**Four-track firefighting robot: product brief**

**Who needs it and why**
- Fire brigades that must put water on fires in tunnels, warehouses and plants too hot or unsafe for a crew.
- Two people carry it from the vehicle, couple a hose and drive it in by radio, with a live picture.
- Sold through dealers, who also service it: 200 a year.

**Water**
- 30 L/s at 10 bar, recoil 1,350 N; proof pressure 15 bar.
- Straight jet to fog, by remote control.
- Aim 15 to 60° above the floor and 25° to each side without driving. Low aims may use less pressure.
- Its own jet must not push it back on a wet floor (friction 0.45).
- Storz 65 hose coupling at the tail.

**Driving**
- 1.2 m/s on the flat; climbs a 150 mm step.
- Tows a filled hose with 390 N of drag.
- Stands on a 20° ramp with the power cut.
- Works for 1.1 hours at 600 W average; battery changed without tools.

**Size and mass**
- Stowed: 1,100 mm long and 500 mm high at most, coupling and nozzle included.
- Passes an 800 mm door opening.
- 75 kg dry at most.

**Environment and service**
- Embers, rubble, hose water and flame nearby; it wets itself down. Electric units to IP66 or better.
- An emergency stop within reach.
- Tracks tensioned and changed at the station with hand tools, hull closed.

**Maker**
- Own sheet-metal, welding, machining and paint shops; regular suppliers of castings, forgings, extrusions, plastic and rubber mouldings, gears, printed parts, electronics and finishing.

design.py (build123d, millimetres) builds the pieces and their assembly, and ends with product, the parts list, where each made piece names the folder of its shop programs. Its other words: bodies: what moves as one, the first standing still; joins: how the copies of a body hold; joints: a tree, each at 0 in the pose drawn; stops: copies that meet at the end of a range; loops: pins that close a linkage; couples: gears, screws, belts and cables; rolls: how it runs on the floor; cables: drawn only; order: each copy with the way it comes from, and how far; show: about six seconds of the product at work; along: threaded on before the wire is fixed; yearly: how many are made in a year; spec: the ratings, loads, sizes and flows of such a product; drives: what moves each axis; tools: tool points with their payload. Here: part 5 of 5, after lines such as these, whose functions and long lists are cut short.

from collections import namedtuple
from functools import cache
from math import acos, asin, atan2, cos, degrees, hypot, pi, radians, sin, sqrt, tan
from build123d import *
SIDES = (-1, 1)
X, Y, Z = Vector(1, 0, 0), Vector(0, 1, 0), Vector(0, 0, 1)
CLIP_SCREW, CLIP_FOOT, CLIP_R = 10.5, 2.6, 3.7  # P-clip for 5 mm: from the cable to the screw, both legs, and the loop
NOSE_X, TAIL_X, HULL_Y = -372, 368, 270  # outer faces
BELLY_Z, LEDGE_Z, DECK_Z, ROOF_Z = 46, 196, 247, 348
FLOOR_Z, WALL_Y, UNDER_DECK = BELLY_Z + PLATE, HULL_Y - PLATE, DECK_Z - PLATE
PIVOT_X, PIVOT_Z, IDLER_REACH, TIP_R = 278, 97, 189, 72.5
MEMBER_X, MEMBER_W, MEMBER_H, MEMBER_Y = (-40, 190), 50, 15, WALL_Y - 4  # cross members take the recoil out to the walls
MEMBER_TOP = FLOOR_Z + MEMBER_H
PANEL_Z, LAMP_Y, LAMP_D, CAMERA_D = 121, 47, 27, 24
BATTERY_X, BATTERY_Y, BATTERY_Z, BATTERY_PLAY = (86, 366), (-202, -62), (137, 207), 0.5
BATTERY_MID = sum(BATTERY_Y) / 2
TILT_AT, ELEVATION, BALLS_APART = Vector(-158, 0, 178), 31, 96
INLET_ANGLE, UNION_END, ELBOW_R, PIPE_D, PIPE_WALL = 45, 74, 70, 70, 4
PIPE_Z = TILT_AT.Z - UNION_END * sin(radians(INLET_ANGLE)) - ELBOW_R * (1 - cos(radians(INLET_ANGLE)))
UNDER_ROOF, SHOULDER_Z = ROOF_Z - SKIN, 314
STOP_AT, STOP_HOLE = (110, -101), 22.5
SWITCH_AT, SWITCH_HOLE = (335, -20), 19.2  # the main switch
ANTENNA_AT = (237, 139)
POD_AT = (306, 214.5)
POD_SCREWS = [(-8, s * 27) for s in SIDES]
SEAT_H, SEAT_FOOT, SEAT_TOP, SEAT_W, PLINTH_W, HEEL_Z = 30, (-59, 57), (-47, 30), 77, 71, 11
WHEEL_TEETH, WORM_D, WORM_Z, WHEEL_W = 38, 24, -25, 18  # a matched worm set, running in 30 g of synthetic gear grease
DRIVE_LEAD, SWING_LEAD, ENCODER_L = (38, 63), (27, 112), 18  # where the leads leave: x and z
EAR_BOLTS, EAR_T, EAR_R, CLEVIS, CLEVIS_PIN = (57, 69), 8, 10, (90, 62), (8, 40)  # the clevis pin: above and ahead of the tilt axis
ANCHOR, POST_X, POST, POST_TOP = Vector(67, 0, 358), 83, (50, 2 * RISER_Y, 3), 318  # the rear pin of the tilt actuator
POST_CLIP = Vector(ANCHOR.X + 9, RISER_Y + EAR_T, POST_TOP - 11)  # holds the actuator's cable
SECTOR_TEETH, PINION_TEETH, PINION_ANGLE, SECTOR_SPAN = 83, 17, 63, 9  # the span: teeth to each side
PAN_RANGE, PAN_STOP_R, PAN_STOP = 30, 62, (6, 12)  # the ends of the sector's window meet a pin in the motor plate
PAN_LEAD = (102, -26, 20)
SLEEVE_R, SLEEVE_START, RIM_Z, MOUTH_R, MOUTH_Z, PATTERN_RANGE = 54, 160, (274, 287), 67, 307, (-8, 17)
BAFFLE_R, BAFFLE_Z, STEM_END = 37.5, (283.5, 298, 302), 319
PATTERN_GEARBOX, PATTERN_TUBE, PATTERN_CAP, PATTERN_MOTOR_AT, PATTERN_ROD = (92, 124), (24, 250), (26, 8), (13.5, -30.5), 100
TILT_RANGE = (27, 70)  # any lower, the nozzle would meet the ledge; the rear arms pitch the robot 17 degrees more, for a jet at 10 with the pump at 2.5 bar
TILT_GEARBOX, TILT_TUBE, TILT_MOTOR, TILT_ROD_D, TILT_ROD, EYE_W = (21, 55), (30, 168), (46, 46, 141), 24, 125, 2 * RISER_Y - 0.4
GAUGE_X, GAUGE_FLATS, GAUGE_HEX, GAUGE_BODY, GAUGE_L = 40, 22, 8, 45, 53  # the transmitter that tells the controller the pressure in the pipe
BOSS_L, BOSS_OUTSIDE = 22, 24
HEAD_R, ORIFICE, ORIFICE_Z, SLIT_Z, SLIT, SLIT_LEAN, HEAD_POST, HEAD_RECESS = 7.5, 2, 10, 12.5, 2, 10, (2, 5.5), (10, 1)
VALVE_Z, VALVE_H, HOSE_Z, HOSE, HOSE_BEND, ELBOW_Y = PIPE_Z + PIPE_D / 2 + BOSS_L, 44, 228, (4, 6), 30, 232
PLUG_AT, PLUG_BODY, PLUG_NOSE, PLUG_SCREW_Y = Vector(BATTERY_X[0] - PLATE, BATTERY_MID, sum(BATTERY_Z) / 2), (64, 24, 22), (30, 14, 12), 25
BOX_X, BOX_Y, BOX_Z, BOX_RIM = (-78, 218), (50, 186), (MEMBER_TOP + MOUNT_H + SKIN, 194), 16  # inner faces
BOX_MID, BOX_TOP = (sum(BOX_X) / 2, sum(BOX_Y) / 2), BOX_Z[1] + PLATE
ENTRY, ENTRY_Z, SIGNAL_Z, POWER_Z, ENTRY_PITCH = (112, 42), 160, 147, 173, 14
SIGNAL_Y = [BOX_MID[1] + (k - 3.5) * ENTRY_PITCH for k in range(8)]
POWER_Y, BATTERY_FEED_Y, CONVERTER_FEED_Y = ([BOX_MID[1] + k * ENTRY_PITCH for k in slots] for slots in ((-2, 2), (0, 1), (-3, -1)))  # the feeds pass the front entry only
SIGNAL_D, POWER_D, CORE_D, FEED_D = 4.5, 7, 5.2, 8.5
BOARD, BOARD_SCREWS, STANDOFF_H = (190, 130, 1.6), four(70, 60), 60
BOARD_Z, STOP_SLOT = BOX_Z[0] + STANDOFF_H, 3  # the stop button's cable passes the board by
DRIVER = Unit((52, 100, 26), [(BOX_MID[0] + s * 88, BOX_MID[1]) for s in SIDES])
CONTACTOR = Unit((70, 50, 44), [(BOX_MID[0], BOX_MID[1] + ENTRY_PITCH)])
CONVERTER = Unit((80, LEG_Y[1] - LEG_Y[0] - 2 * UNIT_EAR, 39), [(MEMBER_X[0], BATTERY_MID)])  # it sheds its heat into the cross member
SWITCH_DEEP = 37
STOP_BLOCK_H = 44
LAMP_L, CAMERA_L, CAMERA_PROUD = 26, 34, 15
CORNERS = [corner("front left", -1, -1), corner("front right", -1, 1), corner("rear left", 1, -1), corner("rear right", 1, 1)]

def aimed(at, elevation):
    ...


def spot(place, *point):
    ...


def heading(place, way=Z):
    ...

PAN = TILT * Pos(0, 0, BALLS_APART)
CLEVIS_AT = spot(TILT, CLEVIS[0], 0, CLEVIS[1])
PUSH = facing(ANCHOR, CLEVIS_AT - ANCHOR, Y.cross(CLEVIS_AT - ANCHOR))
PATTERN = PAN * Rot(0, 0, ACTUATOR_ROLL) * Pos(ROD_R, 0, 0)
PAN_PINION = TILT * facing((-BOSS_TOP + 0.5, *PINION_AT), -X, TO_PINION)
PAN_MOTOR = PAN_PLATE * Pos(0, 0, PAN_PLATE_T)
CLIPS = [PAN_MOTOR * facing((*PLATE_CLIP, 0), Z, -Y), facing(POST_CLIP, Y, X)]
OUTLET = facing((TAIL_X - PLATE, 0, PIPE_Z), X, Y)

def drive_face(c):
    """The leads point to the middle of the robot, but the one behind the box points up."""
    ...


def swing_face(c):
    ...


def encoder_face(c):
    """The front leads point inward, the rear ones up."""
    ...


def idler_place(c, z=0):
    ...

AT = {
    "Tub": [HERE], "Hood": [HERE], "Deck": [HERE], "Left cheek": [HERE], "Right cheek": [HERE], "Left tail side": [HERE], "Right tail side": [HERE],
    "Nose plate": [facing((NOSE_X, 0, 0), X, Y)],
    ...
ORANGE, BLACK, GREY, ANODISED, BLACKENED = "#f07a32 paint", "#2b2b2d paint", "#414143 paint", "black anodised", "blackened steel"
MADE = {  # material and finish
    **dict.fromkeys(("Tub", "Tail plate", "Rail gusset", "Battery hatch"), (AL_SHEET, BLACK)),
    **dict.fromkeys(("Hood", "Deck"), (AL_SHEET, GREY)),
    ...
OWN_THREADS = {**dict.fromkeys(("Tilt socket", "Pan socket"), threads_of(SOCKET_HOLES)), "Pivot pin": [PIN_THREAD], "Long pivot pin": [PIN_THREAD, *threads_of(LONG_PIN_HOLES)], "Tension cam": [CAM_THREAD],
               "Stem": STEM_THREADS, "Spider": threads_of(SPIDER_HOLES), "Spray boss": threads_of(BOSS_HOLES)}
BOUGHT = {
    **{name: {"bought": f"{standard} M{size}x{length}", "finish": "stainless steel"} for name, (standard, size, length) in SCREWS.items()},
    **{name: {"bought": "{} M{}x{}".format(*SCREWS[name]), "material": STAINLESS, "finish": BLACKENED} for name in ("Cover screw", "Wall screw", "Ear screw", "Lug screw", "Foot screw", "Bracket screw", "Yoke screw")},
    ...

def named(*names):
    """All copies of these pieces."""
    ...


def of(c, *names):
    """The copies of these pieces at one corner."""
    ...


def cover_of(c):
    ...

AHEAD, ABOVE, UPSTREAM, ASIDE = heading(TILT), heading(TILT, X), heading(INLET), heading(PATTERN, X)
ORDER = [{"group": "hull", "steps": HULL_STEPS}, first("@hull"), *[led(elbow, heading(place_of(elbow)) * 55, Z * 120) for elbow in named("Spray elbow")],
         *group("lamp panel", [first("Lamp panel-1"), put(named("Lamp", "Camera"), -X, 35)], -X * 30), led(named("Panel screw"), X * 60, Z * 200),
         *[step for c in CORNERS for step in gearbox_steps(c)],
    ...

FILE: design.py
BODIES = {
    "frame": ["Tub-1"],
    **{f"{c.name} {link}": of(c, *names) + extra for c in CORNERS for link, names, extra in (
        ("arm", ("Swing tube", "Wheel key", "Worm wheel", "Pivot circlip", "Pivot bearing inner ring", "Arm plate", "Arm screw", "Idler axle", "Axle screw", "Axle clamp screw", "Arm spacer", "Spacer screw", "Spacer clamp screw",
                 "Tension cam", "Cam nut", "Quill seal", "Track slide", "Idler spacer", "Idler bearing inner ring", "Axle circlip", "Sprocket bearing inner ring", "Bearing spacer", "Sprocket circlip",
                 "Track", "Track cord", "Track tread"), [cover_of(c)]),
        ("sprocket", ("Sprocket", "Track guide", "Sprocket bearing outer ring", "Drive flange", "Cap seal", "Flange screw", "Hub cap", "Cap screw", "Quill", "Drive motor shaft"), []),
        ("idler", ("Idler", "Idler bearing outer ring"), []),
        ("worm", ("Worm", "Worm bearing inner ring", "Encoder magnet", "Swing motor shaft"), []))},
    "knuckle": named("Knuckle", "Pin bush", "Thrust washer", "Pan stop", "Yoke", "Yoke cap", "Yoke dowel", "Yoke screw", "Yoke ear", "Ear screw", "Ear nut", "Pan motor plate", "Pan motor", "Pan plate screw", "Pan motor screw")
               + ["Clevis pin-1", "Clevis circlip-1", "Cable clip-1", "Clip screw-1"],
    "pinion": named("Pan pinion", "Pan motor shaft", "Pinion set screw"),
    "nozzle": named("Pan socket", "Long pivot pin", "Pin screw", "Pan sector", "Pan strap", "Sector screw", "Strap screw", "Collar screw", "Barrel", "Spider", "Stem", "Baffle", "Baffle nut", "Sleeve seal", "Actuator bracket",
                    "Bracket screw", "Foot screw", "Pattern actuator") + ["Pivot pin-3", "Ball seal-2", "Spigot seal-2", *named("Lock screw")[3:]],
    "sleeve": named("Sleeve", "Dog screw", "Sleeve rib", "Sleeve lug", "Rib screw", "Lug screw", "Rod post", "Rod set screw", "Pattern actuator rod"),
    "tilt actuator": named("Tilt actuator"), "tilt rod": named("Tilt actuator rod"),
}


def joined(how, ones, others):
    """Each of ones to its own of others, or all of them to one."""
    return [[a, others[k * len(others) // len(ones)], how] for k, a in enumerate(ones)]


# Welds are TIG, made before the powder coat; a cross member is stitched to the floor only outside its saddle, where it is bent least.
# Screws, pivot pins and the baffle nut go in with threadlocker, pipe threads and gearbox flanges with sealant.
JOINS = [
    *joined("weld", named("Cross member", "Rail gusset", "Ledge", "Nose plate", "Tail plate") + named("Spray boss")[:2], ["Tub-1"]), ["Ledge-1", "Nose plate-1", "weld"],
    *joined("weld", named("Left cheek", "Right cheek", "Left tail side", "Right tail side", "Flank", "Hood"), ["Deck-1"]),
    *joined("weld", named("Left cheek", "Right cheek", "Left tail side", "Right tail side", "Flank"), ["Hood-1"]), *joined("weld", named("Handle post"), named("Handle")),
    *joined("weld", named("Inlet flange", "Elbow", "Saddle", "Post") + named("Spray boss")[2:], ["Pipe-1"]), ["Union-1", "Elbow-1", "weld"], *joined("weld", named("Post ear"), ["Post-1"]), ["Box rim-1", "Box-1", "weld"],
    *joined("press", named("Hull nut")[:2], ["Tub-1"]), *joined("press", named("Hull nut")[2:], ["Tail plate-1"]), *joined("press", named("Box nut"), ["Box rim-1"]),
    *joined("press", named("Tray nut"), ["Battery tray-1"]), *joined("press", named("Unit stud"), ["Box-1"]),
    *joined("snap", named("Front entry frame", "Rear entry frame"), ["Box-1"]), *joined("snap", named("Pod grommet"), ["Deck-1"]),
    *joined("press", named("Pod pin"), named("Pod seat")), *joined("stake", named("Pod nut"), named("Pod")), *joined("stake", named("Trough nut"), ["Post-1"]),
    *joined("glue", named("Lamp", "Camera"), ["Lamp panel-1"]),
    *[join for name, shaft, bore in (("Worm bearing", "Worm", "Pivot housing"), ("Idler bearing", "Idler axle", "Idler"))
      for join in joined("press", named(f"{name} inner ring"), named(shaft)) + joined("press", named(f"{name} outer ring"), named(bore))],
    *joined("press", named("Sprocket bearing outer ring"), named("Sprocket")),  # on the bench; the sprocket then slides on to its greased tube, and no press bears on the gearbox
    *joined("press", named("Pivot bearing inner ring"), named("Swing tube")), *joined("press", named("Pivot bearing outer ring")[::2], named("Pivot housing")),
    *joined("press", named("Pivot bearing outer ring")[1::2], named("Pivot lid")), *joined("press", named("Shaft seal"), named("Pivot housing")), *joined("glue", named("Encoder magnet"), named("Worm")),
    *[join for clip, shaft in (("Pivot circlip", "Swing tube"), ("Sprocket circlip", "Swing tube"), ("Axle circlip", "Idler axle"), ("Clevis circlip", "Clevis pin")) for join in joined("snap", named(clip), named(shaft))],
    *joined("press", named("Pin bush", "Yoke dowel"), ["Knuckle-1"]), ["Yoke-1", "Knuckle-1", "clamp"], ["Pan stop-1", "Pan motor plate-1", "press"], ["Rod post-1", "Sleeve-1", "press"], ["Battery pad-1", "Battery hatch-1", "glue"],
    *joined("press", named("Quill seal"), named("Swing tube")), *[join for layer in ("Track", "Track cord") for join in joined("overmould", named("Track tread"), named(layer))],
    ["Spider-1", "Barrel-1", "press"],  # the water presses it on to its shoulder
    *joined("press", named("Spray hose"), ["Spray tee-1"]), *joined("press", named("Spray hose"), named("Spray elbow")),  # the fittings' collets grip it
]


def hinge(name, on, moves, at, axis, **more):
    return {"name": name, "type": "hinge", "on": on, "moves": moves, "at": list(at), "axis": list(axis), **more}


def push_length(elevation):
    return (spot(aimed(TILT_AT, elevation), CLEVIS[0], 0, CLEVIS[1]) - ANCHOR).length


JOINTS = [
    *[joint for c in CORNERS for joint in (
        hinge(f"{c.name} swing", "frame", f"{c.name} arm", c.pivot.position, c.end * Y),  # endless; + lifts the tip
        hinge(f"{c.name} drive", f"{c.name} arm", f"{c.name} sprocket", c.pivot.position, -Y),
        hinge(f"{c.name} idler", f"{c.name} arm", f"{c.name} idler", idler_place(c).position, -Y),
        hinge(f"{c.name} worm", "frame", f"{c.name} worm", c.worm.position, heading(c.worm)))],
    hinge("tilt", "frame", "knuckle", TILT_AT, Y, range=[a - ELEVATION for a in TILT_RANGE]),
    hinge("pan", "knuckle", "nozzle", PAN.position, ABOVE, range=[-PAN_RANGE, PAN_RANGE]),
    hinge("pan pinion", "knuckle", "pinion", PAN_PINION.position, ABOVE),
    {"name": "pattern", "type": "slide", "on": "nozzle", "moves": "sleeve", "at": list(PAN.position), "axis": list(AHEAD), "range": list(PATTERN_RANGE)},
    hinge("actuator swing", "frame", "tilt actuator", ANCHOR, Y),
    {"name": "actuator stroke", "type": "slide", "on": "tilt actuator", "moves": "tilt rod", "at": list(ANCHOR), "axis": list(heading(PUSH)),
     "range": [round(push_length(a) - push_length(ELEVATION) + s * 0.5, 1) for a, s in zip(TILT_RANGE[::-1], SIDES)]},
]
# Raising the tail from the folded pose takes 47 N m at each rear arm, and 60 on outstretched arms with the jet on. The peaks are those of the drivers' current limits.
SWING_RATED, SWING_PEAK, SWING_RPM, WORM_EFFICIENCY = 5, 6.7, 80, 0.4
DRIVES = [
    *[drive for c in CORNERS for drive in (
        {"joint": f"{c.name} drive", "by": of(c, "Drive motor", "Drive motor shaft"), "rated": 15, "peak": 30, "speed": 900, "brake": True, "with": f"{c.name} swing"},
        {"joint": f"{c.name} swing", "by": of(c, "Swing motor", "Swing motor shaft"), "rated": round(SWING_RATED * WHEEL_TEETH * WORM_EFFICIENCY),
         "peak": round(SWING_PEAK * WHEEL_TEETH * WORM_EFFICIENCY), "speed": round(SWING_RPM * 6 / WHEEL_TEETH, 1)})],
    {"joint": "tilt", "by": named("Tilt actuator", "Tilt actuator rod"), "rated": 45, "peak": 63, "speed": 8},  # at the shortest lever, 46 mm
    {"joint": "pan", "by": named("Pan motor", "Pan motor shaft"), "rated": 23, "peak": 32, "speed": 24},
    {"joint": "pattern", "by": named("Pattern actuator", "Pattern actuator rod"), "rated": 500, "peak": 700, "speed": 5},
]


def cable(d, *run, finish="black rubber"):
    """Straight runs, bent at three diameters. A corner is a point on the frame, or (body, point)."""
    bodies, points = zip(*[(p[0], Vector(p[1])) if isinstance(p[0] if isinstance(p, tuple) else p, str) else ("frame", Vector(p)) for p in run])
    ways = [(b - a).normalized() for a, b in zip(points, points[1:])]
    through = [(bodies[0], points[0], ways[0])]
    for body, p, before, after in zip(bodies[1:], points[1:], ways, ways[1:]):
        setback = 3 * d * tan(radians(before.get_angle(after)) / 2)
        through += [(body, p - before * setback, before), (body, p + after * setback, after)]
    through.append((bodies[-1], points[-1], ways[-1]))
    return {"d": d, "finish": finish, "through": [[body, list(p), list(way)] for body, p, way in through]}


def cores(d, run):
    """Minus and plus, side by side; run gives the corners of each, for -1 and +1."""
    return [cable(d, *run(s), finish=finish) for s, finish in zip(SIDES, ("black rubber", "red rubber"))]


def lead_of(face, lead, clear=30):
    """The last run of a cable, into a motor or an encoder."""
    return spot(face, lead[0] + clear, 0, lead[1]), spot(face, lead[0], 0, lead[1])


def signal(end, slot, turn, level=None):
    """From a socket on the board out through an entry frame; then up or down to a level."""
    y, x = SIGNAL_Y[slot], BOX_X[end > 0] + end * turn
    return (BOX_MID[0] + end * (BOARD[0] / 2 - 2), y, SIGNAL_Z), (x, y, SIGNAL_Z), (x, y, level)


def power(end, slot, turn):
    """From a motor driver out through an entry frame."""
    x, y = BOX_MID[0] + end * DROP_X, POWER_Y[slot]
    return (x, y, BOX_Z[0] + DRIVER.size[2]), (x, y, POWER_Z), (BOX_X[end > 0] + end * turn, y, POWER_Z)


def feed(y, turn):
    """From above the front motor driver out through the front entry frame."""
    return (BOX_MID[0] - DROP_X, y, FEED_Z), (BOX_MID[0] - DROP_X, y, POWER_Z), (BOX_X[0] - turn, y, POWER_Z)


def battery_feed(s):
    """From the contactor, over the box and the pipe, to the battery's plug."""
    y, across, plug_y = BATTERY_FEED_Y[s > 0], PLUG_AT.X - PLUG_BODY[2] - 32 + 5 * s, PLUG_AT.Y - 8 * s
    return [(BOX_MID[0] - CONTACTOR.size[0] / 2, y, FEED_Z), *feed(y, 52), *[(x, y - 30, OVER_PIPE) for x in (BOX_X[0] - 52, across)], (across, BATTERY_Y[1], OVER_PIPE),
            *[(x, plug_y, PLUG_AT.Z) for x in (across, PLUG_AT.X - PLUG_BODY[2])]]


def to_converter(y, turn, s):
    """Down to the floor, and under the elbow to one of the converter's plugs."""
    x, height = BOX_X[0] - turn, MEMBER_TOP + CONVERTER.size[2] / 2
    return [(x, y, ON_FLOOR + 3), (x, BATTERY_Y[1], ON_FLOOR + 3), *[(at, BATTERY_MID + 15 * s, height) for at in (x, MEMBER_X[0] - CONVERTER.size[0] / 2)]]


def swing_lead(c):
    above, mouth = lead_of(swing_face(c), SWING_LEAD, 32)
    return above - Y * c.side * 34, above, mouth


def encoder_lead(c, level):
    beside, mouth = lead_of(encoder_face(c), (SWING_LEAD[0], ENCODER_L - 5), 35)
    return (beside.X, beside.Y, level), *[beside] * (c.end < 0), mouth


def into_pod(side, offset, level):
    return [(POD_AT[0] + POD_SCREWS[0][0], side * (POD_AT[1] + offset), z) for z in (level, DECK_Z + SEAT_H)]


FL, FR, RL, RR = CORNERS
ON_FLOOR, OVER_BOX, RISER, THIN_D = FLOOR_Z + 3, BOX_TOP + 10, 26, 3  # cable ways
LAMP_BACK, CAMERA_BACK, COIL_Z = NOSE_X + LAMP_L, NOSE_X + CAMERA_L - CAMERA_PROUD, VALVE_Z + VALVE_H / 2
GAUGE_END = -PIPE_D / 2 - BOSS_L - GAUGE_L
SUPPLY_SOCKET, BUS_SOCKET = (BOX_MID[0] - 20, CONVERTER_FEED_Y[1]), (22, BOX_MID[1] + 2 * ENTRY_PITCH)  # on top of the board; a bus socket lies to each side of its middle
DROP_X, FEED_Z, UNIT_Z, SOCKET_Z = 106, BOX_Z[0] + 36, BOX_Z[0] + 16, BOARD_Z + BOARD[2] + 2
OVER_PIPE, OVER_BATTERY, CONTACTOR_FRONT = POWER_Z + 43, BATTERY_Z[1] + 11, CONTACTOR.places[0][1] - CONTACTOR.size[1] / 2
# Rails
#   48 V, 80 A   battery (fuse and protection board inside) > plug > two sleeved cores of 16 mm2 > contactor > fuses > both motor drivers (6 mm2) and the converter (2 x 4 mm2)
#                four track motors at their limit take 52 A and the converter 14 A, together 66 A
#   24 V, 30 A   converter > 2 x 4 mm2 > controller board J1, where each bridge, each converter and the valve has its own fuse; all loads at their limits take 25 A
#   12 V, 3 A    twice on the controller board: once for the control radio and the encoders, once for lamps, camera and video radio; each socket has a resettable fuse
#   3.3 V, 0.5 A on the controller board
# Main switch and both contacts of the stop button lie in a row in the contactor's coil, so either cuts everything, the radios too; the track motors' spring brakes close, and the worms and lead screws hold.
# Track motors (6.5 A, limited to 13 A), their Hall sensors and brakes: the front and the rear dual driver, by hybrid cables of 3 x 1 + 7 x 0.14 mm2; the drivers hang on the board's CAN bus.
# Swing motors (2 A to raise the tail, limited to 4.3 A): a bridge each on the board, which regulates that current, 2 x 0.75 mm2. Swing encoders: 12 V and CAN from the board.
# Tilt actuator with its potentiometer, pan motor with its angle sensor, pattern actuator: one H-bridge and the inputs on the board, one cable each.
# Spray valve (24 V) and lamps (12 V): MOSFET outputs of the board. The camera shares the lamps' cable, and its signal passes through the board to the video radio.
# Pressure transmitter: a current loop from the board's 24 V, behind a resettable fuse, to a shunt at an analogue input; it takes two more cores of the valve's cable, which run on from the valve's plug.
# Radios: 12 V and CAN from the board, and a coaxial lead to each antenna.
# Each cable is made up with both its plugs, sealed at its unit; those to the cover have a loop to lift it by, and all that lie under the trough or on the floor run in silicone-coated glass fire sleeve
CABLES = [
    *cores(FEED_D, battery_feed),
    *[core for end, (x, _) in zip(SIDES, DRIVER.places) for core in cores(CORE_D, lambda s: [
        (at, CONTACTOR_FRONT - out, UNIT_Z + 5 * s) for at, out in ((BOX_MID[0] + end * 22, 0), (BOX_MID[0] + end * 22, 25), (x - end * DRIVER.size[0] / 2, 25))])],
    cable(FEED_D, *[(BOX_MID[0], y, FEED_Z) for y in (CONTACTOR_FRONT, CONVERTER_FEED_Y[0])], *feed(CONVERTER_FEED_Y[0], 34), *to_converter(CONVERTER_FEED_Y[0], 34, 1)),
    cable(FEED_D, *[(*SUPPLY_SOCKET, z) for z in (SOCKET_Z, POWER_Z)], feed(CONVERTER_FEED_Y[1], 44)[-1], *to_converter(CONVERTER_FEED_Y[1], 44, -1)),
    *[cable(THIN_D, *[(BOX_MID[0] + s * x, BUS_SOCKET[1] + y, z) for x, y, z in ((BUS_SOCKET[0], 0, SOCKET_Z), (BUS_SOCKET[0], 0, POWER_Z), (DROP_X, ENTRY_PITCH, POWER_Z), (DROP_X, ENTRY_PITCH, BOX_Z[0] + DRIVER.size[2]))])
      for s in SIDES],
    cable(SIGNAL_D, *[(x, SIGNAL_Y[STOP_SLOT], FEED_Z) for x in (BOX_MID[0] + CONTACTOR.size[0] / 2, BOX_X[1] - 56)],
          (BOX_X[1] - 26, SIGNAL_Y[STOP_SLOT], SIGNAL_Z), *signal(1, STOP_SLOT, RISER, OVER_BOX + 20)[1:], (*STOP_AT, OVER_BOX + 20), (*STOP_AT, UNDER_ROOF - STOP_BLOCK_H)),
    cable(THIN_D, *[(STOP_AT[0] + 12, STOP_AT[1], z) for z in (UNDER_ROOF - STOP_BLOCK_H, UNDER_DECK - 8)],
          *[(SWITCH_AT[0] + x, SWITCH_AT[1], DECK_Z - down) for x, down in ((-45, 11), (-25, SWITCH_DEEP + 14), (0, SWITCH_DEEP + 14), (0, SWITCH_DEEP))]),

    cable(POWER_D, *power(-1, 0, 64), (BOX_X[0] - 64, POWER_Y[0], ON_FLOOR + 8), (BOX_X[0] - 64, -POWER_Y[1], ON_FLOOR + 8), *lead_of(drive_face(FL), DRIVE_LEAD, 45)),
    cable(POWER_D, *power(-1, 1, 64), *lead_of(drive_face(FR), DRIVE_LEAD, 75)),
    cable(POWER_D, *power(1, 0, 44), *[(lead_of(drive_face(RL), DRIVE_LEAD)[0].X, BATTERY_Y[1] + 16, z) for z in (POWER_Z, PIVOT_Z)], *lead_of(drive_face(RL), DRIVE_LEAD)),
    cable(POWER_D, *power(1, 1, PIVOT_X - BOX_X[1]), lead_of(drive_face(RR), DRIVE_LEAD)[1]),
    cable(SIGNAL_D, *signal(-1, 1, 30, ON_FLOOR), (*tuple(swing_lead(FL)[0])[:2], ON_FLOOR), *swing_lead(FL)),
    cable(SIGNAL_D, *signal(-1, 7, 30, swing_lead(FR)[1].Z), *swing_lead(FR)[1:]),
    cable(SIGNAL_D, *signal(1, 0, RISER, OVER_BATTERY), *lead_of(swing_face(RL), SWING_LEAD, OVER_BATTERY - swing_lead(RL)[2].Z)),
    cable(SIGNAL_D, *signal(1, 7, RISER, OVER_BOX), (BOX_X[1] + RISER, WALL_Y - 50, OVER_BOX), *swing_lead(RR)[1:]),
    *[cable(SIGNAL_D, *signal(c.end, slot, turn, level), *encoder_lead(c, level)) for c, slot, turn, level in ((FL, 2, 38, ON_FLOOR), (FR, 6, 38, ON_FLOOR), (RL, 1, RISER, OVER_BATTERY + 6), (RR, 6, RISER, OVER_BATTERY + 6))],

    # the monitor's three cables hang in free loops between entry frame, clip and gland, long enough for both ends of tilt and pan
    cable(SIGNAL_D, *signal(1, 4, RISER, OVER_BOX + 26), *[(POST_CLIP.X, POST_CLIP.Y + CLIP_R, z) for z in (OVER_BOX + 26, POST_TOP + 10)],
          *[("tilt actuator", spot(PUSH, 0, TILT_TUBE[0] / 2 + out, sum(TILT_GEARBOX) / 2)) for out in (26, 2)]),
    cable(SIGNAL_D, *signal(-1, 5, 46)[:2], (BOX_X[0] - 46, 205, SIGNAL_Z), (TILT_AT.X + 8, 210, TILT_AT.Z + 12), *[("knuckle", spot(PAN_MOTOR, PAN_LEAD[0], PAN_LEAD[1] - out, PAN_LEAD[2])) for out in (25, 0)]),
    cable(SIGNAL_D, *signal(-1, 4, 34)[:2], (TILT_AT.X + 8, BOX_MID[1], TILT_AT.Z), *[("knuckle", spot(CLIPS[0], back, along, CLIP_R + up)) for back, along, up in ((32, -35, 0), (0, -35, 0), (0, 28, 0), (0, 28, 75))],
          *[("nozzle", spot(PATTERN, 0, 0, PATTERN_GEARBOX[0] - out)) for out in (45, 0)]),
    cable(SIGNAL_D, *signal(-1, 0, 22, COIL_Z), (-75, 0, COIL_Z), (-52, 0, COIL_Z)),
    cable(SIGNAL_D, (-38, -14, COIL_Z), (-38, BATTERY_Y[1], COIL_Z), (-10, GAUGE_END - 30, PIPE_Z + 25), (GAUGE_X, GAUGE_END - 30, PIPE_Z), (GAUGE_X, GAUGE_END, PIPE_Z)),
    cable(SIGNAL_D, *signal(-1, 3, 46, ON_FLOOR), (LAMP_BACK + 24, LAMP_Y + 5, ON_FLOOR), (LAMP_BACK + 24, LAMP_Y + 5, PANEL_Z), (LAMP_BACK, LAMP_Y + 5, PANEL_Z)),
    *[cable(THIN_D, (LAMP_BACK, s * (LAMP_Y - 5), PANEL_Z), (LAMP_BACK + 14, s * (LAMP_Y - 5), PANEL_Z), (LAMP_BACK + 14, s * 5, PANEL_Z), (CAMERA_BACK, s * 5, PANEL_Z)) for s in SIDES],
    *[cable(SIGNAL_D, *signal(1, slot, RISER, OVER_BOX + 12), *into_pod(s, 4, OVER_BOX + 12)) for s, slot in zip(SIDES, (2, 5))],
    *[cable(THIN_D, *[(ANTENNA_AT[0], s * ANTENNA_AT[1], DECK_Z - down) for down in (14, 24)], *into_pod(s, -4, DECK_Z - 24)) for s in SIDES],
]
SWINGS = lambda front, rear: {f"{c.name} swing": front if c.end < 0 else rear for c in CORNERS}
product = {
    "name": "Four-track firefighting robot",
    "yearly": 200,
    "pieces": {**{name: {"folder": "socket" if name.endswith("socket") else name.lower().replace(" ", "_"), "material": material, "finish": finish, **({"threads": OWN_THREADS[name]} if name in OWN_THREADS else {}),
                        **({"inside": BLACK} if name.endswith("cheek") else {})}  # the whole cover is black inside
                  for name, (material, finish) in MADE.items()}, **BOUGHT},
    "bodies": BODIES,
    "joins": JOINS,
    "joints": JOINTS,
    "drives": DRIVES,
    "tools": [{"on": "Baffle-1", "at": list(spot(PAN, 0, 0, MOUTH_Z)), "payload_kg": 1}],  # the water in the nozzle
    "stops": [{"joint": "pattern", "at": end, "between": ["Dog screw-1", "Barrel-1"]} for end in PATTERN_RANGE]
             + [{"joint": "pan", "at": s * PAN_RANGE, "between": ["Pan sector-1", "Pan stop-1"]} for s in SIDES],
    "loops": [{"between": ["tilt rod", "knuckle"], "at": list(CLEVIS_AT), "axis": list(Y)}],
    "couples": [*[{"follows": f"{c.name} idler", "drive": f"{c.name} drive", "between": of(c, "Idler", "Sprocket"), "belt": of(c, "Track")[0]} for c in CORNERS],
                *[{"follows": f"{c.name} worm", "drive": f"{c.name} swing", "ratio": WHEEL_TEETH, "between": of(c, "Worm", "Worm wheel")} for c in CORNERS],
                {"follows": "pan pinion", "drive": "pan", "ratio": -SECTOR_TEETH / PINION_TEETH, "between": ["Pan pinion-1", "Pan sector-1"]}],
    "rolls": {"along": [-1, 0, 0], "wheels": [[f"{c.name} drive", of(c, "Sprocket")[0]] for c in CORNERS]},
    "cables": CABLES,
    "order": ORDER,
    "show": [{"move": {"roll": 300}, "seconds": 1.2}, {"move": SWINGS(165, 180), "seconds": 1.5}, {"move": {"tilt": 30}, "seconds": 1}, {"light": True, "seconds": 0.3},
             {"move": {"pan": PAN_RANGE, "pattern": PATTERN_RANGE[1]}, "seconds": 0.8}, {"move": {"pan": -PAN_RANGE, "pattern": PATTERN_RANGE[0]}, "seconds": 1.2},
             {"move": {"pan": 0, "tilt": 0, "pattern": 0, **SWINGS(0, 0)}, "seconds": 1.5}],
    "spec": {"grams": 76400,
             "volts": 48, "watts": 600, "run_hours": 1.1,
             # Recoil at 30 L/s and 10 bar, the drag of a full hose, and the test pressure. The pieces bear the full recoil at any aim; the pressure transmitter limits the aim, so that the robot stands it.
             "loads": [{"on": "Baffle-1", "newtons": 1350, "way": list(-AHEAD)}, {"on": "Coupling-1", "newtons": 390, "way": [1, 0, 0]}, {"in": "Pipe-1", "bar": 15}],
             "flows": [{"of": "water", "bar": 10, "in": list(spot(OUTLET, 0, 0, 30)), "out": list(spot(PAN, BAFFLE_R + 2.5, 0, BAFFLE_Z[0] + 7)), "bore": 3},
                       *[{"of": "water", "bar": 10, "in": list(spot(OUTLET, 0, 0, 30)), "out": list(spot(head, HEAD_R - 1, 0, SLIT_Z + SLIT / 2)), "bore": 1.5} for head in AT["Spray head"]]],
             "mates": [["Inlet flange-1", "G2 1/2"]]},
}
